**Driverless battery-electric field tractor**

**Who and why**
- Research farms test guidance software and farming without a driver. They need a tractor that runs their present implements and that they can open and rewire.
- Ten a year.

**Work**
- 37 kW continuous drive. Two hours at a mean draw of 20 kW, then a full charge within 10 hours from a 32 A single-phase outlet.
- Pull 10 kN at 6 km/h; travel at 12 km/h.
- Power take-off to ISO 500 type 1: 550 Nm at 540 rpm.
- Three-point hitch to ISO 730 category 1 (22 mm lower pins, 19 mm top pin, 683 mm span). It lifts 800 kg centred 610 mm behind the lower hitch points, and moves those points from 200 to 750 mm above ground. Each takes 5.5 kN down and 7 kN rearward.

**Size and ground**
- At most 4.3 m long, 2.5 m wide, 2.4 m high and 3,000 kg, for the farms' trailers and sheds.
- 250 mm clear under the body.
- Turns inside a 10 m circle.
- All wheels stay down with one front wheel 200 mm above the other.
- Mud, rain, hose washing, air up to 35 °C.

**Guidance kit, supplied**
- One lidar, 103 mm across, M8 base thread, with a clear view ahead.
- Two survey antennas, 5/8-11 thread, at least 650 mm apart.

**Safety**
- Anyone on either side can stop it.
- With all power lost it stops, and holds a 25 % slope with the implement raised.

**Making and cost**
- Built by a small special-machinery workshop. Tooling must pay back within some tens of machines, and nobody there laminates glass fibre.
- Parts and materials: €90,000 a machine.

**Design reasoning**

**What the field asks**

A 10 kN pull on a 2,600 kg tractor needs 10 / 25.5 = 0.39 of its weight as grip, so all four wheels drive. The power take-off asks 550 Nm × 56.5 rad/s = 31 kW. The raised implement puts 7.85 kN at up to 1.61 m behind the rear axle, which takes 12.6 / 1.9 = 6.6 kN off the front axle. These loads settle the drive, the hitch and the place of the battery.

**One motor for the wheels and the power take-off**

Four wheel motors would give free control of each wheel, but each needs its own reducer, inverter and brake, and the power take-off needs a fifth motor of 31 kW. The cost aim rules that out. One liquid-cooled 37 kW motor gives 118 Nm and drives both the wheels and the power take-off.

In low range the ratio is 92/20 × 41/10 × 5 = 94. That gives 11 kNm at the wheels before losses, or nearly 20 kN at a 565 mm tyre radius. Low alone would need 5,300 rpm of motor for 12 km/h. A second pair, 77:35, does it at 2,500 rpm. A sliding cluster changes range at rest.

The power take-off runs from the motor shaft through a wet clutch and 100:18, so 540 rpm is 3,000 rpm of motor. The price is that its speed follows ground speed: 6.8 km/h in low, or standing in neutral. Whether all their driven implements can work so must be asked of the farms; slower work needs a lower range.

Gears with outer teeth, and the shafts cut in one with them, are turned and hobbed from case-hardening steel; the other solid shafts and the ring gears are 42CrMo4. Only shafts at motor speed are keyed. The 35 mm output shaft carries 118 × 4.6 = 543 Nm, 31 kN at its surface, so it is splined.

The centre housing and three gear cases are iron castings with 1.5° draft, machined at the joints and bores. A welded box would need many oil-tight seams and would move before boring. Simple patterns suit ten a year.

**Getting the drive to the front**

A 40:36 pair drops the drive 95 mm, from 565 to 470 mm above ground. That is the height of the front axle, and the axle rocks about this same line. The propeller shaft therefore stays straight while the axle moves. The front ratio is 77.7, which makes the front tyres run 0.4 % faster than the rear. A spring-engaged clutch parts the front drive in tight turns.

**A front axle that rocks, steers and drives**

Independent suspension would need springs, arms and more joints. A rocking beam needs two bushes. At 10° and 1,480 mm track it lets one wheel stand 257 mm above the other. The beam is welded from a 220 mm square drum and two 100 × 100 × 10 mm arms in S355; a cast beam would need a large cored pattern.

The hitch needs hydraulics anyway, so steering uses them too. The cylinder has 1,571 mm² and gives 12.6 kN at 8 MPa. On the 165 mm arms that is 2.1 kNm straight ahead. Turning both tyres at a standstill takes about 1.6 kNm with half the weight on them. At 40° the inner wheel's lever shrinks to about 80 mm and the outer's is about 170, so 0.8 / 0.08 + 0.8 / 0.17 = 14.7 kN is needed and the cylinder falls short.

**Lifting 800 kg and keeping the nose down**

The estimated load at the link ends is 11 kN. With the lift arms level, the rods carry 11 × 885/400 = 24 kN and ask 6.1 kNm of the rockshaft. Two 50 mm cylinders at 16 MPa push 63 kN on a 137 mm lever, 8.6 kNm. At the top they give 5.2 kNm against 4.2.

The lower links are 80 × 25 mm S355, cut and bent. The crank puts all three balls in one line, so no load rolls the link. At the rod hole 5.5 kN × 485 mm gives about 117 MPa.

Eight battery modules of 41.6 V and 150 Ah hold 49.9 kWh. Amidships only half their weight would reach the front axle. Centred 1,825 mm ahead of the rear axle, their 336 kg put 3.2 kN on it, and four steel ballast blocks of 29 kg add nearly 1.5 kN. The pack stands on rubber isolators, so frame twist does not reach its case directly.

**Stopping with nobody aboard**

A spring-applied brake of 1,000 Nm sits ahead of each 5:1 rear hub, so the rear wheels hold 10 kNm, or 17.7 kN. The front clutch closes by spring too, and all four wheels brake. A button on each flank opens two relay channels; either one cuts the drive.

**Cables and hoses**

High-voltage leads are orange. The service disconnect parts the battery string in its middle and is reached through the left hatch. The steering hoses cross to the axle about 180 mm from its rocking line, so full rock moves them only 31 mm. One coolant loop serves the battery through a chiller, another the motor, inverter and charger.

**A shell for ten a year**

Injection tools would never pay back, and hand lamination is ruled out. Large panels are vacuum-formed ABS, 4 mm thick and 5 mm on the upper shell and roof, then routed. Each shape must leave its tool in one direction. Small trim is printed in nylon or resin, which needs no tool. Panels are bonded to rubber feet on studs and hang on hoops of 30 mm square tube. Frame rails are 80 × 160 × 8 mm tube, sawn and welded.

**Assembly and service**

The gear train goes into its housing first. The welded frame comes down over it and takes six M16 a side. Final drives, front axle, hitch, deck, battery and electronics follow, then hoops, panels and wheels. A panel comes off when the inner nuts of its studs are undone; the cheeks also need the wing rails off first, the bonnet the lidar, and the upper shell the antennas. The front axle hangs on eight M16 bolts. The battery is reached only after the bonnet and upper structure are off, the control box after the upper shell; whether that suits farms that want to open and rewire the tractor has still to be asked.

**Check against the brief**

The changes asked for below, to the stub's groove, the hitch's distance from it, the steering and the means of stopping, are not yet in the model that follows; all hold up its release.

- Drive: met, 37 kW.
- Two hours at 20 kW: met when new, 40 of 49.9 kWh. Aged to 80 % the pack holds 39.9, so it must be changed before that.
- Charging: met, 49.9 / 6.6 = 7.6 h.
- Pull: torque is ample, nearly 20 kN against 10; grip to be tested.
- Speed: met, 6.8 and 14.2 km/h at 3,000 rpm.
- Power take-off: 550 Nm at 540 rpm met, but only 6 kW is left for driving. The pinion bearings last an estimated 2,000 hours at full torque. The stub's locking groove is square-cut, so a coupling may not lock and could come off at speed: it must be turned to the rounded profile of ISO 500. Coupling fit is to be tested.
- Hitch: pins and span met; hitch points travel from 161 to 825 mm. Level, they lie 115 + 885 − 340 = 660 mm behind the stub's end, where ISO 730 asks for 500 to 575: the links must be shortened or the stub moved back. Lifting 800 kg, and the front load that remains, are to be tested.
- Hitch point loads: to be tested. The downward load alone bends the links to about 117 MPa; the pull adds to it through crank and stabiliser.
- Length: met, about 3.8 m over the hitch. Width: met, about 2.23 m over the fenders. Height: met, about 2.0 m at the whip aerial.
- Mass: 2,600 kg estimated; to be weighed.
- Clearance: 318 mm before the tyres squash, which leaves 68 for that; to be measured with the implement raised.
- Turning circle: met on firm ground, about 8.5 m over the front wing. The tyre's estimated 32 mm to the wheel-well panel is to be tested. To steer at standstill at full lock the cylinder needs at least 9.4 MPa; otherwise the guidance must steer that far only while rolling.
- Uneven ground: met, 257 mm.
- 35 °C air: coolant is estimated 28 K warmer, 63 °C against a limit of 65. That is too close to count as met; the radiator's duty must be worked out and tested. Mud, rain and washing: to be tested.
- Guidance kit: met; antennas 775 mm apart, lidar above the bonnet.
- Stop from either side: met at a standstill or a walk. At 14.2 km/h, or 3.9 m/s, one would have to run beside the wheels to reach a button, so above a walk it may run only where everyone near it carries a hand-held radio stop. Each must open the same two relay channels, also when its signal is lost, which may interrupt work. Stop with all power lost: met, the brakes close by spring. Slope: met in brake torque, 17.7 kN against the 8.1 needed with the implement; grip, and the front load nose uphill, are to be tested.
- Cost: not costed. The single motor, welded axle and formed panels serve it, but a priced parts list must be held against €90,000, and patterns and forming tools against some tens of machines.

design.py (build123d, millimetres) builds the pieces and their assembly, and ends with product, the parts list, where each made piece names the folder of its shop programs. Part 1 of 6:

FILE: design.py
"""Driverless battery-electric field tractor. X points to its left, Y to the rear, Z up; the origin lies on the ground under the rear axle."""

import math
from collections import namedtuple
from functools import cache
from itertools import groupby

from build123d import *


# ---------------------------------------------------------------- axes and pose
WHEELBASE, FRONT_TRACK, REAR_TRACK = 1900, 1480, 1400
Wheel = namedtuple("Wheel", "d width rim_d rim_width lugs well")
FRONT_WHEEL, REAR_WHEEL = Wheel(935, 240, 508, 203, 18, (-62, 0)), Wheel(1130, 315, 610, 279, 20, (15, 85))  # 9.5-20 on W8, 12.4-24 on W11
RIM_WALL, RIM_FLANGE, RIM_WELL = 4, 25, 18
FRONT_Z, REAR_Z = 470, REAR_WHEEL.d / 2  # the leaning kingpins lift the steered axle a little
KINGPIN_X, KINGPIN_LEAN = 525, 7
ROCK, INNER_LOCK = 10, 40
STEER_POSE = -27
LIFT_LOW, LIFT_POSE, LIFT_HIGH = -25, 5, 50  # lift arms above level

# ---------------------------------------------------------------- fits and standard parts
RUN, PRESS, SEAT, END_PLAY, LEAD = 0.05, 0.04, 0.012, 0.2, 0.8  # running clearance and interference on the shaft, grip of a bearing on its k5 seat, end float, lead-in chamfer
BUSH_PRESS, BUSH_PLAY, SEAL_PRESS = 0.08, 0.2, 0.3  # a bush's bore closes by its interference; a seal's rubber case is oversize to ISO 6194
# Screws are class 10.9 in driveline, steering and hitch, else 8.8, and all go in with anaerobic locker, which also seals those that reach oil or the inside of a box
PITCH = {3: 0.5, 4: 0.7, 5: 0.8, 6: 1, 8: 1.25, 10: 1.5, 12: 1.75, 14: 2, 16: 2, 24: 3}  # ISO 261
CLEAR = {3: 3.4, 4: 4.5, 5: 5.5, 6: 6.6, 8: 9, 10: 11, 12: 13.5, 14: 15.5, 16: 17.5, 24: 26}  # ISO 273
HEXAGON = {5: (8, 3.5, 4.7), 6: (10, 4, 5.2), 8: (13, 5.3, 6.8), 10: (16, 6.4, 8.4), 12: (18, 7.5, 10.8), 14: (21, 8.8, 12.8), 16: (24, 10, 14.8), 24: (36, 15, 21.5)}  # across flats, ISO 4017 head, ISO 4032 nut
KEY = {25: (8, 7, 4)}  # DIN 6885 by shaft: width, height, seat depth. Only shafts at motor speed are keyed
KEY_LENGTH, KEY_ROOM = 32, 0.3
CIRCLIP = {22: (21, 1.2), 28: (26.6, 1.5), 30: (28.6, 1.5)}  # DIN 471 by shaft: groove, thickness
BORE_CLIP, CLIP_PLAY = {52: (55, 2), 55: (58, 2), 62: (65, 2), 72: (75, 2.5)}, 0.15  # DIN 472 by bore
NIPPLE, GREASE_WAY, ACCESS = 6, 4.5, 17.5  # access: the hole in a tube's near wall that lets a head or nut through to the far one
BEARING = {"6205": (25, 52, 15), "6305": (25, 62, 17), "6006": (30, 55, 13), "6207": (35, 72, 17), "32010": (50, 80, 20), "30214": (70, 125, 26)}
DOWEL, SPRING_PIN, GLAND, GLAND_HOLE = 10, 6, 25, 25.5

# ---------------------------------------------------------------- gearing
Teeth = namedtuple("Teeth", "module count")
LOW_PINION, LOW_WHEEL, HIGH_PINION, HIGH_WHEEL = Teeth(2.5, 20), Teeth(2.5, 92), Teeth(2.5, 35), Teeth(2.5, 77)
DROP_PINION, DROP_WHEEL, PTO_PINION, PTO_WHEEL = Teeth(2.5, 36), Teeth(2.5, 40), Teeth(2, 18), Teeth(2, 100)
REAR_SUN, REAR_PLANET, REAR_RING = Teeth(3, 18), Teeth(3, 27), Teeth(3, 72)
FRONT_SUN, FRONT_PLANET, FRONT_RING = Teeth(2.5, 15), Teeth(2.5, 21), Teeth(2.5, 57)
INPUT_SPLINE, SUN_SPLINE, AXLE_SPLINE, HALF_SPLINE, ARM_SPLINE = Teeth(1.5, 20), Teeth(2, 18), Teeth(2.5, 24), Teeth(1, 22), Teeth(2, 24)
GEAR_SPLINE, PINION_SPLINE, PROP_SPLINE, HUB_SPLINE = Teeth(1.5, 28), Teeth(1, 32), Teeth(1, 26), Teeth(1.5, 44)
SERRATION = 48, 12, 6  # diameter, count and size of its round flutes
SERRATION_BORE = 42.5
REAR_BEVEL, FRONT_BEVEL = 41 / 10, 38 / 12
BACKLASH, SPLINE_PLAY, SLIDE_PLAY, PRESSURE_ANGLE = 0.12, 0.1, 0.2, 20


def tip(teeth):
    return teeth.module * (teeth.count + 2)


def centres(a, b):
    return a.module * (a.count + b.count) / 2


def mirrors(*points):
    return [(s * x, *rest) for x, *rest in points for s in ((1, -1) if x else (1,))]


def corners(x, y):
    return mirrors((x, y), (x, -y))


def circle(d, count, start=0):
    return [(d / 2 * math.cos(a), d / 2 * math.sin(a)) for k in range(count) for a in [math.radians(start + k * 360 / count)]]


# ---------------------------------------------------------------- transaxle. Faces are measured from the rear axle, bolts and shafts (x, up) from its centre.
INPUT_UP, DROP_UP = centres(LOW_PINION, LOW_WHEEL), -centres(DROP_PINION, DROP_WHEEL)
PTO_UP = INPUT_UP - centres(PTO_PINION, PTO_WHEEL)
DRAFT, CAST_ROUND = 1.5, 2
Case = namedtuple("Case", "half low high depth wall floor flange")  # outline at the mouth; flange: half, low, high, thickness
HOUSING = Case(150, -215, 235, 370, 24, 22, None)
GEARBOX = Case(136, -185, 205, 172, 9, 22, (149, -215, 235, 16))
DROP_CASE = Case(66, -165, 190, 70, 9, 24, (100, -175, 198, 14))
PTO_CASE = Case(117, -96, 186, 70, 9, 28, (146, -106, 196, 14))
HOUSING_FRONT, HOUSING_BACK, BEARING_PLATE, ADAPTER = 200, 170, 20, 15
GEARBOX_MOUTH = HOUSING_FRONT + BEARING_PLATE
GEARBOX_FACE = GEARBOX_MOUTH + GEARBOX.depth
DROP_FACE = GEARBOX_FACE + DROP_CASE.depth
GEARBOX_BOLTS = mirrors((0, 223), (115, 223), (0, -203), (115, -203))
GEARBOX_DOWELS, DROP_DOWELS, PTO_DOWELS = [(60, 223), (-60, -203)], [(85, 130), (-85, -110)], [(133, 110), (-133, -45)]
DROP_BOLTS = mirrors((85, 170), (85, 10), (85, -150))
PTO_BOLTS = mirrors((133, 150), (133, 20), (133, -85))
PTO_GUARD_HOLES = corners(70, 50)
PTO_GUARD_BOLTS = [(x, PTO_UP + up) for x, up in PTO_GUARD_HOLES]
ADAPTER_BOLTS = mirrors((40, 160), (40, 60))
FRAME_BOLTS = [(-160, 175), (-50, 175), (60, 175), (-160, -130), (30, -170), (130, -110)]
DIFF_BOLTS, FRONT_DIFF_BOLTS = corners(88, 38), corners(46, 58)
MOTOR_D, MOTOR_LENGTH, MOTOR_BOLTS, MOTOR_SPIGOT = 260, 350, circle(225, 4, 45), 52
SHIFT_AT, SHIFT_TRAVEL, FORK = (85, 165), 62.5, 20
BREATHER_AT, LOOM_AT, JET_AT = (-60, -150), (40, -10), (0, -150)  # the jet plays on the PTO clutch
# One oil room, filled from below through the level plug, so that every wheel, both brakes and the planets dip. Joint faces take flange sealant
DRAIN_PLUG, LEVEL_PLUG, OIL_WAYS, OIL_WAY = (0, -165), (0, -10), mirrors((85, -55)), 17
BRAKE_D = 196
Differential = namedtuple("Differential", "r half nose spline")
REAR_DIFF, FRONT_DIFF = Differential(112, 70, HOUSING_FRONT, SUN_SPLINE), Differential(85, 60, 115, HALF_SPLINE)

# 42CrMo4 comes as quenched and tempered bar; the shafts that need more are hardened and ground after cutting.
# Turned pieces: where they start along their axis, then each step as (diameter, where it ends) or (diameter, diameter at its end, where it ends).
INPUT_SHAFT = 160, (25, GEARBOX_MOUTH), (tip(INPUT_SPLINE), 370), (25, 525)
CLUSTER_SLEEVE = 42
CLUSTER = 226, (tip(LOW_PINION), 256), (CLUSTER_SLEEVE + PRESS, 286.5)
HIGH_DRIVER = 276.5, (tip(HIGH_PINION), 301.5)  # hobbed apart and pressed on the cluster over a splined mandrel; each pinion drives through its own spline
OUTPUT_SHAFT = 155, (tip(PINION_SPLINE), 189), (29.4, 201), (35, GEARBOX_MOUTH), (tip(GEAR_SPLINE), 370), (35, 387), (29.4, 399), (tip(PINION_SPLINE), 428), (CIRCLIP[28][0], 429.6), (28, 434)
LOW_GEAR = GEARBOX_MOUTH, (56, 226), (tip(LOW_WHEEL), 256), (64, 262)
HIGH_GEAR = 333, (64, 339), (tip(HIGH_WHEEL), 364), (56, 370)
GEAR_SPACER = LOW_GEAR[-1][-1], (56, HIGH_GEAR[0])
DROP_DRIVER = 387, (46, 398), (tip(DROP_PINION), 428)
DROP_GEAR = GEARBOX_FACE, (46, 398), (tip(DROP_WHEEL), 428), (46, 438)
DROP_SHAFT = 379, (30, GEARBOX_FACE), (tip(SUN_SPLINE), 438), (30, 464), (30, 23.4, 468), (23.4, 476), (tip(PROP_SPLINE), 515)
QUILL = -152, (25, 108.8)
SLEEVE = 68, (40, 150)
PTO_PINION_SHAFT = 109, (25, HOUSING_BACK), (30, 173), (tip(PTO_PINION), 205), (30, 212), (25, 228)
PTO_GEAR = HOUSING_BACK, (56, 174), (tip(PTO_WHEEL), 204), (56, 212)
PTO_SHAFT = 153, (35, HOUSING_BACK), (tip(GEAR_SPLINE), 212), (35, 243), (35, 34.85, 247), (34.85, 297), (29.4, 307), (34.85, 340)
PTO_SPLINES, PTO_TOOTH, PTO_ROOT, PTO_SPLINE_LENGTH, PTO_FLUTE, PTO_GAP = 6, 8.6, 13.5, 76, 10, 5
KEYS = {"input": ((25, 180), (25, 503)), "quill": ((25, -132), (25, 88)), "pinion": ((25, 129),)}
FRONT_CLUTCH, FRONT_CLUTCH_FLANGE, FRONT_CLUTCH_BOLTS = (DROP_FACE, (108, 556)), (120, 120, 10), corners(45, 45)
FRONT_CLUTCH_HUB = 470, (46, 490), (92, 520)
FRONT_CLUTCH_SHAFT = 520, (92, 540), (40, 560), (23.4, 566), (tip(PROP_SPLINE), 600)
# The propeller shaft has a universal joint at each end. The front one slides 35 on its spline, which also frees it from the axle.
PROP_FROM, PROP_TO, PROP_TUBE, PROP_SLIP, PIN_IN = 570, WHEELBASE - 200, (50, 4), 35, 15
JOINT_YOKE = 26, (68, 36), (44, 100)
PROP_HUB = 0, (tip(PROP_SPLINE), 75), (23.4, 97), (54, 107), (41.9, 119)

# ---------------------------------------------------------------- rear final drives, from the tractor's middle outward
STACK_D, STACK_SPIGOT, STACK_BOLTS, STACK_DOWELS = 290, 235, circle(258, 8, 22.5), circle(258, 2)  # the housing centres the brake, the brake the ring, the ring the trumpet
BRAKE_PORT, PORT_LUG = (172, 176), 28  # height over the axle, face
REAR_SUN_SHAFT = 25, (tip(SUN_SPLINE), 135), (30.5, 165), (tip(REAR_SUN), 203), (24, 209.8)
REAR_RING_GEAR = 160, (298, 210)
REAR_PLANET_GEAR = 165, (tip(REAR_PLANET), 203)
REAR_PIN = 161, (44, 165 - END_PLAY), (30 - RUN, 203 + END_PLAY), (25 + PRESS, 227)
REAR_CARRIER = 203 + END_PLAY, (186, 228), (106, 272), (88, 280)
HUB_SEAT, HUB_SHRINK = 75, 0.08  # the hub is shrunk on its seat, and an M24 at 250 kN holds it to the shoulder up to a tilting moment of 4.8 kNm
AXLE_SHAFT = 228.5, (tip(AXLE_SPLINE), 262), (53, 282), (70, 600), (90, 620), (HUB_SEAT + HUB_SHRINK, 670), (62, 690), (tip(HUB_SPLINE), 719.5)
TRUMPET = 205, (STACK_D - RUN, 225), (226, 222, 248), (222, 168, 286), (168, 158, 570), (152, 616)
TRUMPET_BORE = 205, (200, 198, 236), (198, 134, 276), (125, 306), (112, 318), (112, 138, 334), (138, 134, 550), (134, 112, 562), (112, 574), (125, 616)
AXLE_BEARINGS, AXLE_SEAL = (280, 574), 602
HUB_FLANGE = 620, (120, REAR_TRACK / 2), (280, 720)
FLANGE_BOLTS, REAR_WHEEL_BOLTS, WHEEL_PLATE = circle(203.2, 8), circle(330, 8), (376, 20)
END_WASHER, HUB_WASHER = (0, (76, 8)), (0, (110, 16))
DISC = 6
REAR_DISH = [(140.5, 3), (200, 3), (280, 45), (280, 76)]
SCALLOPS, SCALLOP = 4, (234, 262, 25)  # inner and outer radius, half angle

# ---------------------------------------------------------------- front axle; the hub is measured from the kingpin outward
DRUM, DRUM_LENGTH, DRUM_WALL, DRUM_FRONT, DRUM_FLANGE, DRUM_COVER = 220, 190, 16, 12, 20, 15
DRUM_CORNER = 2 * DRUM_WALL - 4
COVER_BOLTS = mirrors((82, 70), (82, 0), (82, -70))
BEAM, BEAM_WALL, YOKE_BACK, YOKE, YOKE_EAR, EAR_ROOT, EAR = 100, 10, 80, 75, 25, 104, 20
SHAFT_SEAT, SHAFT_BUSH, SHAFT_SEAL = 32, 103, 90  # in the yoke plate; the inner faces lie so far inside the kingpin
TRUNNION = 0, (100, 10), (70 - BUSH_PLAY, 40)
PIVOT_BUSH = 10 + END_PLAY, (96, 14), (80 + BUSH_PRESS, 39)
# The gusseted front block takes all thrust, both ways, between its trunnion's collar and a cap. The rear block floats.
PIVOT_BLOCK, PIVOT_FLOAT, THRUST_WASHER, GUSSET, GUSSET_X = 25, 2, 3, 15, 51
PIVOT_FOOT, PIVOT_FOOT_Y, PIVOT_BOLTS, PIVOT_DOWELS = (240, 170, 20), 158, corners(98, 60), mirrors((98, 0))
FRONT_TRUNNION = *TRUNNION[:2], (TRUNNION[2][0], PIVOT_BUSH[2][1] + THRUST_WASHER + END_PLAY)
THRUST_CAP, CAP_BOLTS = (0, (96, 14)), circle(42, 3, 90)
KINGPIN_BUSH = YOKE - YOKE_EAR, (32 + BUSH_PRESS, YOKE), (50, 78 - END_PLAY / 2)
KNUCKLE_EAR, KNUCKLE_WALL, KNUCKLE_HALF = 78, 55, 73
KINGPIN_SHIM = 1.5  # chosen at assembly for the end float; yoke and knuckle are bored in line after welding
ARM_UP = KNUCKLE_EAR + KINGPIN_SHIM
KINGPIN = YOKE - YOKE_EAR, (25 - RUN, KNUCKLE_EAR + EAR), (66, 104)
KINGPIN_SCREWS = circle(48, 2, 90)
SPINDLE = 69, (89.9, 75), (146, 87), (70, 99), (50, 148), (SERRATION[0], 162), (37.5, 165), (40, 173)
SPINDLE_BORE = 69, (32, 93), (27, 173)
SPINDLE_BOLTS, SPOT_FACE = circle(120, 4, 45), 2
FRONT_HUB = 88, (120, 134), (212, 206)  # packed with semi-fluid grease before the cover goes on
FRONT_HUB_BORE = 88, (95, 98), (80, 119), (72, 129), (80, 149), (181, 206)
HUB_BEARINGS, HUB_SCREWS, RING_SCREWS = (99, 129), circle(196, 6, 30), circle(162, 12)
RING_CARRIER = 149, (62, 151), (176, 163)
FRONT_RING_GEAR = 163, (176, 202)
FRONT_PLANET_GEAR = 177, (tip(FRONT_PLANET), 203)
FRONT_PIN = 174, (38, 177 - END_PLAY), (25 - RUN, 203 + END_PLAY), (22 + PRESS, 218)
HUB_COVER = 203 + END_PLAY, (180.9, 206), (214, 222), (110, 244)
FRONT_WHEEL_BOLTS, WHEEL_STUD = circle(152.4, 6), (-16, (16, 0), (17.2, 4), (16, 26))  # the collar stops the stud 3 short of the planets
FRONT_SUN_SHAFT = 36, (tip(HALF_SPLINE), 60), (19.4, 69), (25 - RUN, 176), (tip(FRONT_SUN), 203)
HALF_SHAFT = 25, (tip(HALF_SPLINE), 60), (19.4, 70), (25, KINGPIN_X - 32), (19.4, KINGPIN_X - 22), (tip(HALF_SPLINE), KINGPIN_X + 15)
FRONT_DISH = [(55.5, 3), (150, 3), (229, 40), (229, 66)]
STEERING_ARM, BALL_STUD, BALL_NECK = (0, 165), 20, 24
BALL_UP = ARM_UP + EAR + BALL_NECK
RAM_AT, RAM_HALF, RAM_EYE, RAM_BOLTS = (215, 100), 145, 295, [(-28, 28), (-28, -28), (28, -28)]  # the inner balls lie on the rod's axis
RAM_BRACKET, RAM_GUSSET, RAM_GUSSET_UP = 20, (130, 165, 12), 16
ROD_END, SOCKET, SOCKET_THREAD, SOCKET_SHANK = 64, 30, 20, 18

# ---------------------------------------------------------------- frame
SIDE_PLATE, RAIL, RAIL_Y, RAIL_LOW = 15, (80, 160, 8), (-2560, -210), 680
RAIL_IN = HOUSING.half + SIDE_PLATE
RAIL_OUT, RAIL_TOP = RAIL_IN + RAIL[0], RAIL_LOW + RAIL[1]
CROSS, CROSS_Y, REAR_CROSS_AT = (80, 80, 8), (-2520, -2180, -1600, -1050), (255, 840)
SIDE_OUTLINE = [(-480, 690), (-480, 830), (-60, 830), (-30, 860), (110, 860), (175, 1020), (300, 1020), (300, 760), (342, 540), (150, 318), (-20, 318), (-195, 385), (-225, 690)]
SUPPORT, BALLAST_PLATE, BALLAST = (2 * RAIL_OUT - 20, 500, 20), (400, 380, 20), (70, 110, 490)
BALLAST_Y, BALLAST_ROWS, BALLAST_BOLT = -2445, (-80, -5, 70, 145), 120
BEARER, RADAR_PLATE = (50, 90, 8), 8
GUARD, GUARD_Y, GUARD_BOLTS = (520, 235, 5), -1240, corners(205, 220)

# ---------------------------------------------------------------- hitch, ISO 730 category 1; points are (y, z)
LINK_PIVOT, ROCKSHAFT_AT, LIFT_BASE, TOP_PIVOT = (115, 390), (230, 960), (285, 570), (410, 850)
LINK_LENGTH, LINK_ROD, ARM_LENGTH, ARM_RAM, ROD_LENGTH, LINK_SPAN = 885, 400, 250, 140, 572, 683  # the links' ends rise from 161 to 825; the span lies between their balls
LINK_X, LINK, LINK_BAR, LINK_DEPTH, LINK_TANG, LINK_CRANK, HITCH_BALL = 230, 20, 25, 80, 75, (215, 624), 35  # the crank puts the link's three balls in one line, so that no load rolls it over
LINK_OUT = (LINK_SPAN + HITCH_BALL - LINK) / 2 - LINK_X
LINK_FACE, LINK_SLOPE = LINK_OUT + (LINK + LINK_BAR) / 2, math.atan2(LINK_OUT, LINK_CRANK[1] - LINK_CRANK[0])
ROD_OUT = (LINK_ROD - LINK_CRANK[0]) * math.tan(LINK_SLOPE)
ROD_BALL, ROD_BALL_RING = (27, 50, 38), 16  # neck, width, diameter; width of its ring
ROCKSHAFT = -LINK_X - LINK, (tip(ARM_SPLINE), -228), (42.5, -210), (55, 210), (42.5, 228), (tip(ARM_SPLINE), LINK_X + LINK)  # the end washers seat on the shaft, and leave the bushes their end float
ROCK_BOSS = 130, (85, RAIL_IN), (100, 190)
ROCK_BUSH = 140, (65 + BUSH_PRESS, 190), (80, 194)
GREASE_AT, RIB = 177, (40, 20)
ROCK_SPACER = 194 + END_PLAY, (70, LINK_X)
CLEVIS, RAM_FOOT, LINK_BALL, STAY_BALL, STAY_LENGTH = 10, 30, (50, 35, 66), (30, 22, 40), 770  # balls: bore, width, diameter
STAY_IN = LINK_X + LINK_OUT + LINK + 5
stay_seat = (STAY_BALL[0] - BUSH_PLAY, STAY_IN + STAY_BALL[1] + END_PLAY), (CIRCLIP[30][0], STAY_IN + STAY_BALL[1] + 1.8), (STAY_BALL[0] - BUSH_PLAY, STAY_IN + STAY_BALL[1] + 7)
LINK_PIN = HOUSING.half + 1, (39.8, RAIL_IN), (70, 212), (58, LINK_X + (LINK - LINK_BALL[1]) / 2), (LINK_BALL[0] - BUSH_PLAY, STAY_IN - 7), *stay_seat
LINK_SLEEVE = LINK_X + (LINK + LINK_BALL[1]) / 2, (58, STAY_IN)
STAY_PIN = LINK_X + LINK_OUT + 4, (STAY_BALL[0] - BUSH_PLAY, LINK_X + LINK_FACE), (38, STAY_IN), *stay_seat
RAM_PIN = HOUSING.half + 1, (39.8, RAIL_IN), (55, 225 - END_PLAY), (RAM_FOOT - BUSH_PLAY, 255 + END_PLAY), (CIRCLIP[RAM_FOOT][0], 256.8), (RAM_FOOT - BUSH_PLAY, 262)
CLEVIS_PIN = -26, (32, -21), (21.8, 21.2), (CIRCLIP[22][0], 22.5), (21.8, 27)
ROD_PIN = -41, (32, -36), (21.8, 36.2), (CIRCLIP[22][0], 37.5), (21.8, 42)
CLEVIS_HOLE, TOP_HOLE = 22.4, 19.3  # ISO 730 category 1
TOP_PIN = -42, (30, -37), (18.8, 33), (13, 38), (16, 56)
TOP_LINK, TOP_LINK_REST, TOP_LINK_SWING, TOP_LUG_X = 600, -46, 97, 22  # set from 540 to 660, on a mast of 460, and with the lift rods at any length, it swings from -44 to 50; the upper rest keeps it off the tail

# ---------------------------------------------------------------- battery and deck
MODULE, COLD_PLATE, MODULE_ROWS, MODULE_BOLT = (198, 600, 190), 12, (-2130, -1520), (100, 285)
PACK_HALF, PACK_Y, PACK_HEIGHT, PACK_SIDE, PACK_SHEET, LID_SHEET = 206, (-2440, -1080), 430, 230, 3, 3
PACK_BAR, ISOLATOR, PACK_BOLT = (480, 36, 12), 10, 223
ISOLATOR_BODY, ISOLATOR_CAP = (0, (32, ISOLATOR), (17, 22), (12, 30)), (22, (30, 32))
MODULE_BARS, JUNCTION_Y = [y + s * MODULE_BOLT[1] for y in MODULE_ROWS for s in (-1, 1)], -1165
PACK_BARS = MODULE_BARS + [JUNCTION_Y]
PACK_Z = RAIL_TOP + ISOLATOR + PACK_BAR[2]
LID_SCREWS, CLINCH_HOLE, LID_ROOM = (-620, -310, 0, 310, 620), 6.4, 1  # the battery's lid is bedded on a butyl bead, which fills its room beside the end walls
JUNCTION_SOCKETS = 75
PACK_GLANDS = {"Cable gland": [*mirrors((50, PACK_SHEET + JUNCTION_SOCKETS)), (15, 273), (15, 388)], "Bulkhead connector": [(0, PACK_SHEET + JUNCTION_SOCKETS)], "Hose gland": [(165, 60), (165, 211)],
               "Pressure vent": [(110, 340)]}
DECK, DECK_Y, DECK_BOLTS = (960, 830, 10), -645, corners(205, 398)
DECK_TOP = RAIL_TOP + DECK[2]
DECK_WAYS = [(0, -785, 190, 50), (110, -480, 70, 36), (-135, -815, 44, 44)]
Unit = namedtuple("Unit", "at size")
UNITS = {"Inverter": Unit((0, -630), (280, 220, 120)), "Distribution box": Unit((0, -920), (260, 150, 190)), "Charger": Unit((-335, -890), (220, 280, 100)), "Converter": Unit((-335, -620), (200, 150, 60)),
         "Service battery": Unit((-345, -390), (175, 240, 190)), "Oil tank": Unit((345, -380), (200, 210, 300)), "Hitch pump": Unit((345, -600), (170, 170, 380)), "Steering pump": Unit((345, -780), (140, 140, 300)),
         "Valve block": Unit((335, -950), (180, 110, 110))}
JUNCTION, COOLANT_PUMP, RADAR = Unit((0, JUNCTION_Y), (178, 70, 200)), Unit((0, -2380), (90, 90, 100)), Unit((0, 556), (100, 80, 28))
FUSE_BOX, EARTH_STUD = Unit((500, RAIL_LOW - BEARER[1] / 2), (140, 80, 60)), (-186, -722)  # the main switch is reached under the right sill
CHILLER, CHILLER_SHELF, LUBE_PUMP = Unit((0, 0), (360, 210, 260)), (420, 220, 8), Unit((75, -160), (50, 50, 70))
SERVICE, SERVICE_AT, SERVICE_PLATE = Unit((0, 0), (110, 90, 80)), (-835, 832), (164, 100, 8)  # behind the hatches: the pack's disconnect on the left, the filling couplings on the right
ACCUMULATOR = -14, (16, 0), (30, 16), (50, 92, 40), (92, 95), (92, 40, 120)
FOOT, FOOT_REACH = 7, 22
BOX, BOX_AT, BOX_SHEET, BOX_BOLTS = (360, 200, 90), (0, -345), 3, corners(150, 75)
BOX_FLANGE, BOX_LID, FOAM, GASKET = 34, 5, 6, 4  # the foam is drawn free; the lid squeezes it down to the spacers
BOARD, BOARD_CORNER, BOARD_AT, BOARD_HOLES, STANDOFF, STANDOFF_D = (150, 110, 1.6), 2, (75, 0), corners(70, 50) + corners(0, 50), 9, 4.2
COMPUTER = Unit((-90, 0), (100, 120, 50))
BOX_GLANDS = (-90, 40, 110)
RADIATOR, RADIATOR_Y, RADIATOR_BOLT = (340, 40, 340), -2570, 120
COWL_AHEAD, COWL_SCREWS, FILLER_AT = 16, (120, 290), (120, -5)  # the cowl draws air up from the chin; the baffle keeps it from coming round again, and it leaves through the belly
RADIATOR_FOOT, BAFFLE = CROSS_Y[0] + 10 - RADIATOR_Y, (243, 455, 2)

# ---------------------------------------------------------------- hoops and what stands on the body
TUBE, TUBE_WALL = 30, 3
Hoop = namedtuple("Hoop", "half foot top radius")
FRONT_HOOP, MAIN_HOOP, REAR_HOOP = Hoop(RAIL_OUT + TUBE / 2, 700, 1345, 90), Hoop(640, 520, 1590, 300), Hoop(460, 862, 1530, 120)
NOSE_HOOP_Y, BONNET_HOOP_Y, MAIN_HOOP_Y, REAR_HOOP_Y = -2520, -1750, -900, 60
FRONT_HOOP_BOLTS, MAIN_HOOP_BOLTS, REAR_HOOP_BOLTS = (725, 795), (615, 655), (885, 925)
STRINGER_Y, STRINGER_Z, WING_ARMS = (-2535, -1600), 1125, (-2100, -1820)
WING_RAIL_X, WING_RAIL_Y, WING_RAIL_Z = 560, (-2290, -1620), STRINGER_Z + TUBE
FENDER_RAIL_X, FENDER_RAIL_Y, FENDER_RAIL_Z = 665, (-260, 330), 1235
FLANK_STAY, TAIL_STAY, RIDGE_Y = (300, 1250), (325, 1300), (-1230, 75)
TAB, TAB_HOLES = 5, (45, 105)
WING_OUTRIGGER, FENDER_OUTRIGGER = (695, -1950), (850, REAR_HOOP_Y)  # every panel stands on three feet or more
WING_TAB_HOLES, FENDER_TAB_HOLES = [(470, 1068), (640, 1068), (505, 1025)], [(668, 1205), (690, 1158), (790, 1170)]
NOSE_STUDS, CHEEK_STUDS, CHEEK_LOW_STUD, BONNET_STUD, SHELL_STUD, FLANK_STUDS, FLANK_STAY_STUD = (825, 1200), (-2350, -1650), 900, 110, 250, (560, 910, 1110), -620
WING_STUDS, FENDER_STUDS, ROOF_STUDS = (-2170, -1660), (-220, 220), mirrors((170, -400), (0, -50))
DISPLAY_STUDS, DISPLAY_STAY_STUD = (1222, 1170), -850
BUTTON_STAYS, BUTTON_STUD = (1140, 1270), -1150  # a foot above and below each stop button
WAIST_RAIL, WAIST_END, WAIST_STUDS, SHOULDER_STUDS, SHELL_STAY = (622, 1393), 220, (-450, -130, 200), (-680, 130), (155, -1590)
HINGE_AT, HINGE_PIN, HATCH_SWING, LOCK_AT = (780, -770, 832), (-5, 5.2), 90, (770, -903, 832)
INSET_SCREWS = mirrors((232, -2650, 766), (232, -2650, 638))
STUD_LENGTHS, PAD_HEIGHT = (80, 110, 140, 170), 13
GNSS_Y, GNSS_Z, LIDAR_Z, LIDAR_LEAD = (-1200, -425), 1805, 1445, (125, -2570, 1400)
AERIALS, WHIP_AT, STOP_AT = mirrors((430, -1130, 1600), (524, -308, 1600)), (325, -1120, 1640), (694, -1165, 1210)
WHIP_LEAN, DISPLAY, DISPLAY_DEPTH, INLET_DEPTH = 12, (280, 150, 30), 62, 70
DISPLAY_Y, INLET_AT, INLET_D = -960, (768, -910, 998), 106
PROJECTORS, LEDS = [(312, -2555, 1245), (300, -2572, 1145)], [(302 - 5 * k, -2580 - 8 * k, 1056 - 42 * k) for k in range(5)]
TAIL_LAMPS = mirrors((110, 612, 1284), (300, 570, 1284), (300, 565, 1202))  # behind the lenses
LENS_LAMP, LAMP_SHANK = (-14, (22, 0), (16, 3.5)), 24
WING_LAMPS, FENDER_LAMPS = [(450, -2462, 974), (565, -2414, 1022)], [(735, 421, 1190), (865, 361, 1188)]

# ---------------------------------------------------------------- sizes of the body
WALL, CROWN_WALL = 4, 5
BOND = 0.15  # glue line
WAIST = 1372  # seam under bonnet and upper shell
CHIN, SILL, TAIL_EDGE = 495, 450, 1130
NOSE_SEAM, BONNET_SEAM, TAIL_SEAM = -2440, -1650, 340
SHUT_LINE = 4

# Control nets of the left half. Hump: hoops from the bonnet's lip to the tail, each from the ridge down the side.
HUMP = [
    [(0, -2666, 1320), (125, -2630, 1320), (240, -2586, 1320), (310, -2552, 1320), (350, -2528, 1318), (368, -2514, 1300), (380, -2504, 1230), (384, -2500, 950), (384, -2500, 400)],
    [(0, -2664, 1400), (125, -2627, 1398), (240, -2583, 1396), (318, -2544, 1394), (370, -2508, 1390), (385, -2492, 1350), (388, -2480, 1250), (388, -2470, 950), (388, -2470, 400)],
    [(0, -2570, 1412), (130, -2545, 1410), (245, -2505, 1402), (325, -2470, 1398), (383, -2440, 1392), (391, -2430, 1350), (391, -2420, 1250), (391, -2420, 950), (391, -2420, 400)],
    *[[(x, y, z) for x, z in hoop] for y, hoop in (
        (-2330, [(0, 1442), (140, 1438), (235, 1408), (335, 1402), (390, 1392), (398, 1350), (398, 1250), (398, 950), (398, 400)]),
        (-2080, [(0, 1464), (145, 1460), (245, 1418), (352, 1405), (407, 1392), (415, 1350), (415, 1250), (415, 950), (415, 400)]),
        (-1840, [(0, 1474), (150, 1468), (260, 1425), (368, 1408), (424, 1392), (432, 1350), (432, 1250), (432, 950), (432, 400)]),
        (-1650, [(0, 1478), (150, 1472), (275, 1430), (375, 1410), (436, 1395), (445, 1350), (447, 1250), (447, 950), (447, 400)]),
        (-1500, [(0, 1478), (160, 1472), (290, 1445), (385, 1420), (455, 1392), (487, 1335), (515, 1240), (535, 950), (535, 400)]),
        (-1350, [(0, 1615), (170, 1605), (330, 1560), (440, 1490), (520, 1420), (575, 1340), (620, 1230), (645, 950), (645, 400)]),
        (-1150, [(0, 1690), (190, 1685), (380, 1640), (510, 1555), (600, 1470), (665, 1370), (705, 1230), (730, 950), (735, 400)]),
        (-900, [(0, 1700), (200, 1695), (400, 1660), (530, 1580), (630, 1490), (715, 1390), (762, 1250), (778, 950), (780, 400)]),
        (-650, [(0, 1690), (200, 1685), (400, 1655), (530, 1590), (660, 1510), (760, 1420), (785, 1260), (785, 950), (782, 400)]),
        (-400, [(0, 1685), (200, 1680), (400, 1655), (530, 1595), (700, 1565), (786, 1470), (794, 1290), (785, 1050), (782, 600)]),
        (-100, [(0, 1660), (200, 1655), (390, 1630), (520, 1585), (690, 1560), (770, 1465), (782, 1300), (775, 1120), (772, 850)]))],
    [(0, 200, 1585), (190, 200, 1580), (370, 195, 1560), (490, 190, 1530), (630, 180, 1500), (712, 170, 1420), (732, 150, 1290), (738, 110, 1140), (745, 40, 950)],
    [(0, 450, 1495), (180, 445, 1492), (340, 420, 1480), (460, 395, 1460), (560, 360, 1430), (630, 330, 1370), (665, 300, 1270), (690, 230, 1130), (720, 100, 960)],
    [(0, 622, 1445), (180, 604, 1440), (330, 560, 1425), (440, 512, 1400), (520, 470, 1360), (575, 430, 1300), (618, 380, 1220), (660, 290, 1100), (700, 140, 950)],
    [(0, 645, 1250), (180, 625, 1250), (330, 576, 1250), (420, 534, 1245), (485, 502, 1230), (530, 470, 1200), (575, 420, 1150), (625, 320, 1050), (680, 170, 920)],
    [(0, 600, 1050), (175, 582, 1050), (320, 540, 1050), (400, 508, 1050), (450, 480, 1045), (495, 450, 1035), (535, 410, 1010), (585, 320, 950), (650, 180, 870)]]
# Nose and cheeks: level lines from the middle of the face round the corner and through the wheel well.
PROW = [[(x, y, z) for x, y in line] for z, line in (
    (400, [(0, -2735), (70, -2714), (215, -2662), (298, -2618), (322, -2570), (338, -2430), (331, -2200), (300, -1900), (268, -1580), (275, -1260), (540, -1060), (860, -915)]),
    (580, [(0, -2735), (70, -2716), (215, -2665), (300, -2620), (322, -2570), (339, -2430), (331, -2200), (300, -1900), (268, -1580), (275, -1260), (540, -1070), (860, -925)]),
    (740, [(0, -2735), (70, -2719), (215, -2668), (300, -2620), (324, -2570), (340, -2430), (333, -2200), (302, -1900), (268, -1580), (280, -1270), (540, -1100), (850, -960)]),
    (900, [(0, -2722), (70, -2708), (215, -2655), (305, -2600), (337, -2555), (346, -2430), (346, -2200), (330, -1900), (305, -1600), (325, -1320), (560, -1160), (830, -1030)]),
    (1080, [(0, -2697), (70, -2683), (225, -2625), (325, -2565), (364, -2525), (367, -2420), (380, -2200), (400, -1900), (405, -1620), (440, -1420), (600, -1265), (790, -1140)]),
    (1250, [(0, -2672), (70, -2658), (235, -2600), (343, -2535), (379, -2498), (381, -2410), (397, -2200), (422, -1900), (436, -1640), (500, -1500), (580, -1390), (680, -1270)]),
    (1420, [(0, -2648), (70, -2634), (240, -2575), (353, -2515), (387, -2480), (389, -2400), (403, -2200), (424, -1900), (440, -1660), (460, -1560), (500, -1470), (560, -1380)]))]
WELL_TOP, WELL_DISH = 800, (0, 0, 0, 0, -8, 0, 22, 0, 7, 22, 0, 0)  # low in the well the cheeks are dished, for the tyre at full lock and full rock
WELL = [[(x - dish * (z < WELL_TOP), y, z) for (x, y, z), dish in zip(line, WELL_DISH)] for line in PROW]
# Front wing: ribs from its leading edge to its tail, each from inside the body out and down.
WING = [
    [(300, -2535, 1040), (480, -2490, 1040), (660, -2400, 1040), (800, -2295, 1040), (880, -2235, 1035), (930, -2220, 1010)],
    [(300, -2480, 1170), (480, -2435, 1165), (655, -2350, 1145), (795, -2255, 1120), (872, -2195, 1095), (935, -2170, 1020)],
    [(300, -2340, 1280), (480, -2305, 1270), (650, -2240, 1220), (780, -2170, 1165), (860, -2120, 1115), (925, -2090, 1020)],
    [(320, -2020, 1305), (490, -2010, 1295), (650, -1990, 1250), (770, -1970, 1185), (845, -1950, 1115), (895, -1940, 1015)],
    [(350, -1680, 1290), (510, -1680, 1275), (650, -1680, 1232), (750, -1680, 1170), (812, -1680, 1105), (858, -1680, 1005)],
    [(420, -1400, 1240), (550, -1400, 1220), (660, -1400, 1180), (730, -1400, 1132), (778, -1400, 1080), (820, -1400, 990)],
    [(500, -1220, 1150), (600, -1220, 1135), (680, -1220, 1108), (725, -1220, 1075), (760, -1220, 1030), (790, -1220, 960)],
    [(540, -1090, 1020), (620, -1090, 1010), (685, -1090, 990), (720, -1090, 970), (750, -1090, 940), (775, -1090, 890)]]
WING_BAND = [
    [(320, -2470, 860), (480, -2430, 860), (650, -2345, 860), (790, -2238, 860), (895, -2120, 860)],
    [(320, -2498, 1000), (480, -2458, 1000), (657, -2368, 1000), (797, -2258, 1000), (902, -2140, 1000)],
    [(320, -2500, 1140), (480, -2462, 1140), (657, -2372, 1140), (797, -2262, 1140), (902, -2144, 1140)]]
# Rear fender: ribs from its foot over the wheel, each from the inner edge of the well outward.
FENDER = [
    [(490, -740, 560), (650, -738, 560), (780, -730, 560), (850, -700, 560), (900, -660, 560), (940, -610, 560)],
    [(490, -738, 800), (650, -736, 800), (785, -728, 800), (860, -685, 790), (915, -635, 775), (960, -575, 755)],
    [(490, -690, 1040), (650, -688, 1040), (790, -675, 1035), (885, -625, 1005), (950, -570, 965), (1000, -510, 915)],
    [(490, -520, 1235), (650, -520, 1235), (800, -510, 1220), (915, -475, 1175), (995, -435, 1115), (1050, -390, 1045)],
    [(490, -230, 1325), (650, -230, 1325), (810, -225, 1312), (950, -210, 1268), (1050, -190, 1200), (1110, -170, 1120)],
    [(490, 80, 1335), (650, 75, 1335), (820, 60, 1320), (970, 45, 1280), (1085, 30, 1220), (1160, 20, 1145)],
    [(490, 330, 1320), (650, 300, 1318), (820, 255, 1298), (975, 205, 1262), (1100, 165, 1212), (1180, 140, 1145)],
    [(490, 520, 1250), (660, 470, 1248), (830, 400, 1235), (990, 325, 1210), (1120, 255, 1175), (1195, 215, 1120)]]
FENDER_BAND = [
    [(470, 440, 1100), (720, 385, 1110), (900, 300, 1130), (1040, 205, 1155), (1150, 110, 1170)],
    [(480, 497, 1165), (745, 432, 1165), (920, 335, 1172), (1052, 226, 1182), (1158, 122, 1188)],
    [(480, 497, 1245), (745, 432, 1238), (920, 335, 1222), (1052, 226, 1210), (1158, 122, 1204)],
    [(465, 430, 1320), (715, 375, 1305), (898, 295, 1272), (1040, 203, 1240), (1150, 110, 1222)]]
# Roof panel: hoops from front to rear.
ROOF = [[(x, y, z) for x, z in hoop] for y, hoop in (
    (-860, [(0, 1660), (170, 1652), (330, 1625), (470, 1550)]), (-650, [(0, 1728), (170, 1722), (340, 1690), (480, 1595)]), (-330, [(0, 1745), (170, 1738), (340, 1702), (490, 1595)]),
    (0, [(0, 1700), (170, 1692), (330, 1655), (480, 1555)]), (280, [(0, 1598), (160, 1590), (310, 1560), (450, 1470)]), (520, [(0, 1450), (150, 1442), (290, 1415), (420, 1350)]))]

# A panel: its net, the frame whose Z is the pull, the strokes of its trim line, the height at which its rim is cut, its windows, and how far its face stands off the net.
Panel = namedtuple("Panel", "net frame trim rim windows lift wall corner", defaults=(None, (), 0, WALL, 0))
AHEAD, ASIDE, ABOVE, ASTERN = Plane.XZ, Plane.YZ, Plane.XY, Plane((0, 0, 0), (-1, 0, 0), (0, 1, 0))
WING_RAKE = math.radians(2.2)
WING_FRAME = Plane((0, -2480, 1105), (1, 0, 0), (0, math.sin(WING_RAKE), math.cos(WING_RAKE)))


def facing(*way):
    return Plane((0, 0, 0), Vector(0, 0, 1).cross(Vector(way)), way)


def flipped(points):
    return [(-x, y, z) for x, y, z in points]


def both(net):
    """A left half with its mirror image."""
    return [flipped(row[:0:-1]) + row for row in net]


def lines(*points):
    return [[a, b] for a, b in zip(points, points[1:] + points[:1])]


def paired(*half):
    """A polygon from its left half."""
    return lines(*half, *flipped([p for p in half[::-1] if p[0]]))


def shifted(points, by):
    return [tuple(Vector(p) + Vector(by)) for p in points]


BODY, FRONT = both(HUMP), both(PROW)
FRONT_ARCH = [(765, -961, SILL), (763, -973, 577), (756, -1008, 740), (737, -1082, 903), (719, -1137, 990), (691, -1202, 1078), (654, -1273, 1165), (597, -1355, 1250), (535, -1450, 1305), (475, -1546, 1338), (447, -1630, 1360)]
REAR_ARCH = [(781, -728, SILL), (781, -726, 560), (782, -719, 750), (782, -687, 937), (785, -601, 1104), (787, -441, 1229), (782, -224, 1299), (756, 0, 1322), (702, 197, 1319), (632, TAIL_SEAM - 1, 1301)]
WING_ROOT = [(363, -2503, 1078), (374, -2457, 1153), (383, -2386, 1219), (393, -2271, 1267), (407, -2104, 1289), (421, -1913, 1291), (435, -1720, 1279), (449, -1629, 1268), (473, -1543, 1253), (509, -1465, 1232), (553, -1394, 1205), (638, -1277, 1140), (704, -1184, 1056), (728, -1143, 1007)]
FENDER_LIP = [(800, -716, 660), (861, -670, 815), (922, -597, 925), (985, -475, 1045), (1050, -250, 1148), (1090, -20, 1192), (1110, 158, 1194)]
FENDER_SEAM = [(1112, 165, 1191), (1069, 202, 1211), (963, 276, 1236), (838, 354, 1248), (697, 417, 1259), (560, 453, 1266)]
AXLE_ARCH = [(328, -2230, CHIN), (322, -2170, 640), (315, -2040, 745), (303, -1880, 770), (286, -1720, 730), (276, -1610, 620), (274, -1570, CHIN - 20)]

HEADLAMP = Panel(FRONT, AHEAD, lines((362, -2507, 1296), (265, -2571, 1325), (243, -2640, 853), (297, -2606, 853)), corner=8)
INSET = Panel(FRONT, AHEAD, paired((246, -2645, 780), (246, -2645, 624)), lift=3 + BOND, wall=3, corner=10)
INSET_WINDOW = Panel(FRONT, AHEAD, paired((218, -2655, 760), (218, -2655, 644)), corner=10)
RADAR_COVER = Panel(FRONT, AHEAD, paired((65, -2716, 604), (65, -2716, 508)), lift=3 + BOND, wall=3, corner=8)
SHIELD = Panel(FRONT, AHEAD, paired((0, -2652, 1356), (243, -2587, 1286), (241, -2593, 1228), (67, -2654, 1266), (61, -2662, 1218), (237, -2605, 1162), (235, -2616, 1078), (160, -2648, 1091), (157, -2654, 1052),
                                    (233, -2625, 1022), (230, -2636, 943), (158, -2666, 958), (156, -2672, 918), (225, -2644, 899), (222, -2651, 850), (0, -2724, 801)), lift=WALL + BOND, corner=9)
NOSE = Panel(FRONT, AHEAD, paired((400, NOSE_SEAM, WAIST), (400, NOSE_SEAM, CHIN)), rim=-NOSE_SEAM,
             windows=(HEADLAMP, HEADLAMP._replace(trim=[flipped(s) for s in HEADLAMP.trim]), INSET_WINDOW))
cheek_edge, cheek_top, cheek_foot = shifted(FRONT_ARCH, (0, -1, -1)), (385, NOSE_SEAM + 0.5, WAIST), (338, NOSE_SEAM + 0.5, CHIN)
CHEEK = Panel(WELL, ASIDE, [cheek_edge, [cheek_edge[-1], (444, BONNET_SEAM - 1, WAIST)], [(444, BONNET_SEAM - 1, WAIST), cheek_top], [cheek_top, cheek_foot], [cheek_foot, AXLE_ARCH[0]], AXLE_ARCH, [AXLE_ARCH[-1], cheek_edge[0]]])
flank_fore, flank_aft = (444, BONNET_SEAM + 1, WAIST), (590, TAIL_SEAM - 1, WAIST)
HATCH_WINDOW = Panel(HUMP, ASIDE, lines((780, -777, 862), (767, -923, 862), (767, -923, 802), (780, -777, 802)), corner=9)
FLANK = Panel(HUMP, ASIDE, [FRONT_ARCH, [FRONT_ARCH[-1], flank_fore], [flank_fore, flank_aft], [flank_aft, REAR_ARCH[-1]], REAR_ARCH[::-1], [REAR_ARCH[0], FRONT_ARCH[0]]], windows=(HATCH_WINDOW,))
SCREEN = Panel(HUMP, ASIDE, lines((753, -812, 1298), (685, -1108, 1298), (716, -1108, 1146), (770, -812, 1146)), lift=-1, corner=8)
BEZEL = Panel(HUMP, ASIDE, lines((753, -788, 1320), (675, -1132, 1320), (713, -1132, 1124), (774, -788, 1124)), windows=(SCREEN,), lift=5 + BOND, wall=5, corner=12)
HATCH = Panel(HUMP, ASIDE, lines((780, -770, 868), (767, -930, 868), (767, -930, 796), (780, -770, 796)), lift=WALL + BOND, corner=14)
BONNET = Panel(BODY, ABOVE, paired((470, -2680, WAIST), (470, BONNET_SEAM - SHUT_LINE, WAIST)), rim=WAIST + SHUT_LINE)
UPPER_SHELL = Panel(BODY, ABOVE, paired((810, BONNET_SEAM, WAIST), (810, 650, WAIST)), rim=WAIST + 0.3, wall=CROWN_WALL)
TAIL = Panel(BODY, ASTERN, paired((670, TAIL_SEAM, WAIST), (670, TAIL_SEAM, TAIL_EDGE)), rim=TAIL_SEAM)
WORK_LENS = Panel(BODY, ASTERN, paired((388, 540, 1313), (388, 540, 1255)), lift=WALL + BOND, corner=18)
TAIL_LENS = Panel(BODY, ASTERN, paired((384, 540, 1220), (380, 538, 1184)), lift=WALL + BOND, corner=12)
roof_edge = [(0, -735, 1695), (169, -716, 1690), (326, -655, 1668), (404, -480, 1645), (410, -200, 1628), (385, 50, 1590), (320, 268, 1538), (215, 370, 1514), (0, 415, 1510)]
ROOF_PANEL = Panel(both(ROOF), ABOVE, [roof_edge + flipped(roof_edge[-2::-1])], lift=CROWN_WALL, wall=CROWN_WALL)
wing_corners = [(960, -2503, 1100), (960, -1143, 1050)]
FRONT_WING = Panel(WING, WING_FRAME, [WING_ROOT, [WING_ROOT[-1], wing_corners[1]], wing_corners[::-1], [wing_corners[0], WING_ROOT[0]]], rim=0)
band_top, band_foot = [(369, -2488, 1101), (655, -2366, 1097), (866, -2180, 1089)], [(850, -2198, 1052), (720, -2314, 1012), (570, -2401, 957), (470, -2436, 907)]
WING_CARRIER = Panel(WING_BAND, facing(0.55, -1, 0), [band_top, [band_top[-1], band_foot[0]], band_foot, [band_foot[-1], (351, -2471, 904)], [(351, -2471, 904), (359, -2485, 1005), band_top[0]]])
WING_LENS = Panel(WING_BAND, WING_CARRIER.frame, lines((740, -2303, 1052), (567, -2412, 1052), (385, -2475, 982), (380, -2472, 950), (461, -2445, 940), (585, -2400, 1004), (740, -2303, 1036)), lift=3 + BOND, wall=3, corner=5)
fender_back = shifted(FENDER_SEAM[1:], (-4, -10, 1))
fender_root = [fender_back[-1], (618, 378, 1287), (662, 305, 1303)]
REAR_FENDER = Panel(FENDER, facing(0.25, -0.62, 0.74), [FENDER_LIP, FENDER_LIP[-1:] + fender_back, fender_root, [fender_root[-1], (510, 305, 1312)],
                                                       [(510, 305, 1312), (510, -220, 1311), (510, -500, 1217), (510, -670, 1032), (510, -738, 660)], [(510, -738, 660), FENDER_LIP[0]]], corner=7)
carrier_foot = [(1108, 164, 1178), (1000, 252, 1160), (850, 345, 1140), (700, 412, 1130), (572, 445, TAIL_EDGE)]
FENDER_CARRIER = Panel(FENDER_BAND, facing(0.45, 1, 0), [FENDER_SEAM, [FENDER_SEAM[-1], (548, 476, 1200), carrier_foot[-1]], carrier_foot[::-1], [carrier_foot[0], FENDER_SEAM[0]]])
FENDER_LENS = Panel(FENDER_BAND, FENDER_CARRIER.frame, lines((600, 465, 1216), (900, 340, 1204), (900, 336, 1172), (600, 460, 1172)), lift=3 + BOND, wall=3, corner=12)
BADGE_AT, BADGE_SIZE = (572, -1115, 1480), (135, 125)
GILLS = [[(640, -150, 1557), (612, -218, 1571), (737, -205, 1498), (742, -150, 1483)], [(661, -285, 1558), (641, -352, 1564), (759, -335, 1470), (764, -283, 1458)], [(705, -405, 1527), (694, -465, 1526), (770, -478, 1420), (775, -430, 1406)]]
BROW_RIBS, BROW_RIB = [(85, -1060, 1680), (245, -1050, 1668), (385, -985, 1642)], (125, 56, 22)  # centres; half length, half width, height


# ---------------------------------------------------------------- surfaces
def blend(points, t):
    """The point at t (0 at the first control point, 1 at the second, and so on) of a uniform cubic B-spline."""
    padded = [[2 * a - b for a, b in zip(points[0], points[1])], *points, [2 * a - b for a, b in zip(points[-1], points[-2])]]
    k = max(0, min(int(t), len(points) - 2))
    s = t - k
    weights = ((1 - s) ** 3, 3 * s**3 - 6 * s * s + 4, -3 * s**3 + 3 * s * s + 3 * s + 1, s**3)
    return [sum(w * p[i] for w, p in zip(weights, padded[k : k + 4])) / 6 for i in range(3)]


def spot(net, u, v):
    return Vector(blend([blend(row, v) if abs(k - min(max(u, 0), len(net) - 1)) < 3 else row[0] for k, row in enumerate(net)], u))


def normal(net, u, v):
    at = spot(net, u, v)
    return (spot(net, u + 1e-4, v) - at).cross(spot(net, u, v + 1e-4) - at).normalized()


def steps(a, b, per_span):
    count = max(round((b - a) * per_span), 6)
    return [a + (b - a) * k / count for k in range(count + 1)]


@cache
def lattice(net):
    """(u, v, point) all over a net, and a little beyond its border."""
    return [(u, v, blend(column, u)) for v in steps(-0.25, len(net[0]) - 0.75, 8) for column in [[blend(row, v) for row in net]] for u in steps(-0.25, len(net) - 0.75, 8)]


def on_skin(net, point, way):
    """Where the line through point along way meets the net, and the normal there on the side of way."""
    point, way = Vector(point), Vector(way).normalized()
    u, v, _ = min(lattice(tuple(map(tuple, net))), key=lambda s, p=tuple(point): math.dist(s[2], p))
    for _ in range(12):
        at = spot(net, u, v)
        du, dv, miss = (spot(net, u + 1e-4, v) - at) * 1e4, (spot(net, u, v + 1e-4) - at) * 1e4, point - at
        area = du.cross(dv).dot(way)
        u, v = u + max(-0.4, min(0.4, miss.cross(dv).dot(way) / area)), v + max(-0.4, min(0.4, du.cross(miss).dot(way) / area))
    return spot(net, u, v), normal(net, u, v) * math.copysign(1, area)

def trim_line(panel, gap=0):
    """The panel's outline as seen along its pull."""
    with BuildSketch(mode=Mode.PRIVATE) as sketch:
        with BuildLine():
            for stroke in panel.trim:
                points = [tuple(panel.frame.to_local_coords(Vector(p)))[:2] for p in stroke]
                closed = math.dist(points[0], points[-1]) < 1e-6
                Line(points) if len(points) == 2 else Spline(points[:-1] if closed else points, periodic=closed)
        make_face()
        if panel.corner:
            fillet(sketch.vertices(), panel.corner)
        if gap:
            offset(amount=gap)
    return sketch.sketch


def skin(panel, depth=0, margin=45):
    """The patch of the net round a panel, in the panel's frame, depth under its outer face."""
    frame, box = panel.frame, trim_line(panel).bounding_box()
    low = min(frame.to_local_coords(Vector(p)).Z for stroke in panel.trim for p in stroke) if panel.rim is None else panel.rim
    axes = [(tuple(a), a.dot(frame.origin)) for a in (frame.x_dir, frame.y_dir, frame.z_dir)]
    local = [(u, v, [a[0] * p[0] + a[1] * p[1] + a[2] * p[2] - o for a, o in axes]) for u, v, p in lattice(tuple(map(tuple, panel.net)))]
    us, vs = zip(*[(u, v) for u, v, (x, y, z) in local if box.min.X - margin < x < box.max.X + margin and box.min.Y - margin < y < box.max.Y + margin and z > low - margin])
    out = math.copysign(1, normal(panel.net, sum(us) / len(us), sum(vs) / len(vs)).dot(frame.z_dir)) * (panel.lift - depth)
    net, points = [[tuple(frame.to_local_coords(Vector(p))) for p in row] for row in panel.net], []
    for v in steps(min(vs), max(vs), 4):
        column, beside = ([blend(row, t) for row in net] for t in (v, v + 1e-4))
        points.append([at + (Vector(blend(column, u + 1e-4)) - at).cross(Vector(blend(beside, u)) - at).normalized() * out for u in steps(min(us), max(us), 4) for at in [Vector(blend(column, u))]])
    return Face.make_surface_from_array_of_points(points, tol=0.02)


def formed(panel, holes=()):
    """A sheet of even wall on the net, trimmed along its pull. Holes: (point, way, diameter) in the tractor's frame."""
    face = skin(panel)
    inward = -math.copysign(panel.wall, face.normal_at(0.5, 0.5).Z)
    sheet, outline, windows = Solid.thicken(face, inward), trim_line(panel), [trim_line(w, BOND) for w in panel.windows]
    reach = sheet.bounding_box(optimal=False)
    floor = reach.min.Z - 1 if panel.rim is None else panel.rim
    with BuildPart() as part:
        add(sheet, clean=False)
        extrude(Pos(Z=floor) * (outline - windows if windows else outline), reach.max.Z + 1 - floor, dir=(0, 0, 1), mode=Mode.INTERSECT, clean=False)
        for at, way, d in holes:
            with Locations(panel.frame.location.inverse() * Plane(at, z_dir=way).location):
                Cylinder(d / 2, 40, mode=Mode.SUBTRACT)
    return part.part


def mirrored(piece):
    with BuildPart() as part:
        mirror(piece, Plane.YZ)
    return part.part


def opposite(frame):
    """Where the mirrored piece of a left-hand panel goes."""
    o, x, z = frame.origin, frame.x_dir, frame.z_dir
    return Plane((-o.X, o.Y, o.Z), (x.X, -x.Y, -x.Z), (-z.X, z.Y, z.Z)).location


def oval_on(net, at, way, size, **more):
    """A raised oval panel."""
    at, out = on_skin(net, at, way)
    frame = facing(*out)
    return Panel(net, frame, [[tuple(at + frame.x_dir * size[0] * math.cos(k * math.pi / 8) + frame.y_dir * size[1] * math.sin(k * math.pi / 8)) for k in range(17)]], **more)


BADGE = oval_on(HUMP, BADGE_AT, (1, 0, 1), BADGE_SIZE, lift=8 + BOND, wall=8)
GILL_LENSES = [Panel(HUMP, facing(1, 0, 1), lines(*corners), lift=6 + BOND, wall=6, corner=14) for corners in GILLS]


# ---------------------------------------------------------------- features
UP, DOWN = (Align.CENTER, Align.CENTER, Align.MIN), (Align.CENTER, Align.CENTER, Align.MAX)


def contour(table, lead, inside=False):
    """(radius, z) along a table of steps, with a lead-in on every edge that stands out."""
    z, points = table[0], []
    for *ds, end in table[1:]:
        points += [p for p in ((ds[0] / 2, z), (ds[-1] / 2, end)) if p not in points[-1:]]
        z = end
    way = -1 if inside else 1
    beyond, out = [(points[0][0] - way * 9, table[0]), *points, (points[-1][0] - way * 9, z)], []
    for before, (r, z), after in zip(beyond, beyond[1:], beyond[2:]):
        if lead and before[1] == z and after[0] == r and way * (r - before[0]) > 1.5 * lead and after[1] - z > 2.5 * lead:
            out += [(r - way * lead, z), (r, z + lead)]
        elif lead and after[1] == z and before[0] == r and way * (r - after[0]) > 1.5 * lead and z - before[1] > 2.5 * lead:
            out += [(r, z - lead), (r - way * lead, z)]
        else:
            out.append((r, z))
    return out


def end(table):
    return table[-1][-1]


def span(table, step):
    """Where a step (counted from 1) starts and ends."""
    return table[0] if step == 1 else table[step - 1][-1], table[step][-1]


def turn(table, bore=0, lead=LEAD, mode=Mode.ADD):
    """Revolves a table of steps about Z. Bore: a diameter, or a table of its own."""
    hollow = contour(bore if isinstance(bore, tuple) else (table[0], (bore, end(table))), lead if bore else 0, True)
    with BuildSketch(Plane.XZ) as section:
        Polygon(*contour(table, lead), *hollow[::-1], align=None)
    return revolve(section.sketch, Axis.Z, mode=mode)


def polar(r, angle):
    return r * math.cos(angle), r * math.sin(angle)


@cache
def toothed(teeth, thinner=BACKLASH, addendum=1, dedendum=1.25):
    """Involute outline with a tooth on +X."""
    m, count = teeth
    pitch, alpha = m * count / 2, math.radians(PRESSURE_ANGLE)
    base, top, root = pitch * math.cos(alpha), pitch + addendum * m, pitch - dedendum * m
    start = max(base, root)
    flank = [(r, (math.pi * m / 2 - thinner) / (2 * pitch) + math.tan(alpha) - alpha - math.tan(a) + a) for r in (start, start + 0.42 * (top - start), top) for a in [math.acos(base / r)]]
    edges = []
    for k in range(count):
        mid, step = k * math.tau / count, math.tau / count
        for side in (1, -1):
            edges.append(Edge.make_three_point_arc(*(polar(r, mid + side * a) for r, a in flank)))
            if root < start:
                edges.append(Edge.make_line(polar(root, mid + side * flank[0][1]), polar(start, mid + side * flank[0][1])))
        edges.append(Edge.make_three_point_arc(*(polar(top, mid + s * flank[2][1]) for s in (-1, 0, 1))))
        edges.append(Edge.make_three_point_arc(*(polar(root, mid + a) for a in (flank[0][1], step / 2, step - flank[0][1]))))
    return Face(Wire(edges))


def spline_hole(teeth):
    return toothed(teeth, 0, 1.1, 0.9)


def ring_hole(teeth):
    return toothed(teeth, -BACKLASH, 1.2, 0.8)


def minor(teeth, dedendum=0.9):
    """The bore that is turned before inner teeth are broached."""
    return teeth.module * (teeth.count - 2 * dedendum) + 0.1


def cut(outline, low, high):
    extrude(Pos(Z=low) * outline, high - low, dir=(0, 0, 1), mode=Mode.SUBTRACT, clean=False)


def hob(teeth, low, high, thinner=BACKLASH):
    cut(Face(Wire.make_circle(tip(teeth) / 2 + 2), [toothed(teeth, thinner, 1.05).outer_wire()]), low, high)


def keyway(d, low, high):
    width, height, seat = KEY[d]
    with Locations((0, 0, low)):
        Box(d / 2 - seat + height + KEY_ROOM, width, high - low, align=(Align.MIN, Align.CENTER, Align.MIN), mode=Mode.SUBTRACT)


def keyseats(seats):
    for d, z in seats:
        with BuildSketch(Plane((d / 2 - KEY[d][2], 0, z), (0, 0, 1), (1, 0, 0))) as seat:
            SlotOverall(KEY_LENGTH, KEY[d][0])
        extrude(seat.sketch, KEY[d][2] + 1, mode=Mode.SUBTRACT)


def level(z, way=1):
    """The face at z, looking up or down."""
    return lambda x, y: Location(Plane((x, y, z), (1, 0, 0), (0, 0, way)))


def aimed(at, way):
    return Location(Plane(at, z_dir=way))


def spots(face, points):
    return [face(*p) for p in points]


def drill(places, d, depth):
    with Locations(*places):
        Cylinder(d / 2, depth, align=DOWN, mode=Mode.SUBTRACT)


def blind(places, d, depth):
    """A drilled hole with its point."""
    drill(places, d, depth)
    with Locations(*[p * Pos(Z=-depth) for p in places]):
        Cone(0, d / 2, d / 2 / math.tan(math.radians(59)), align=DOWN, mode=Mode.SUBTRACT)


def tap(places, d, depth):
    blind(places, d - PITCH[d], depth + 3 * PITCH[d])
    drill(places, d, depth)


def clip_seat(size, bottom):
    """Where the circlip lies over a bearing that stands on z = bottom."""
    return bottom + BEARING[size][2] + END_PLAY


def clipped_bore(case, up, size):
    """A bearing's seat through the floor of a case, with the groove of its circlip."""
    d = BEARING[size][1]
    drill([level(case.depth)(0, up)], d, case.floor)
    drill([level(clip_seat(size, case.depth - case.floor), -1)(0, up)], BORE_CLIP[d][0], BORE_CLIP[d][1] + CLIP_PLAY)


def shouldered_bore(place, size, wall):
    drill([place], *BEARING[size][1:])
    drill([place], BEARING[size][1] - 6, wall)


def block(size, at=(0, 0, 0), r=0, mode=Mode.ADD):
    """A block that stands on its middle, with its upright edges rounded."""
    with BuildSketch(Plane(at)) as plan:
        RectangleRounded(*size[:2], r) if r else Rectangle(*size[:2])
    extrude(plan.sketch, size[2], mode=mode)
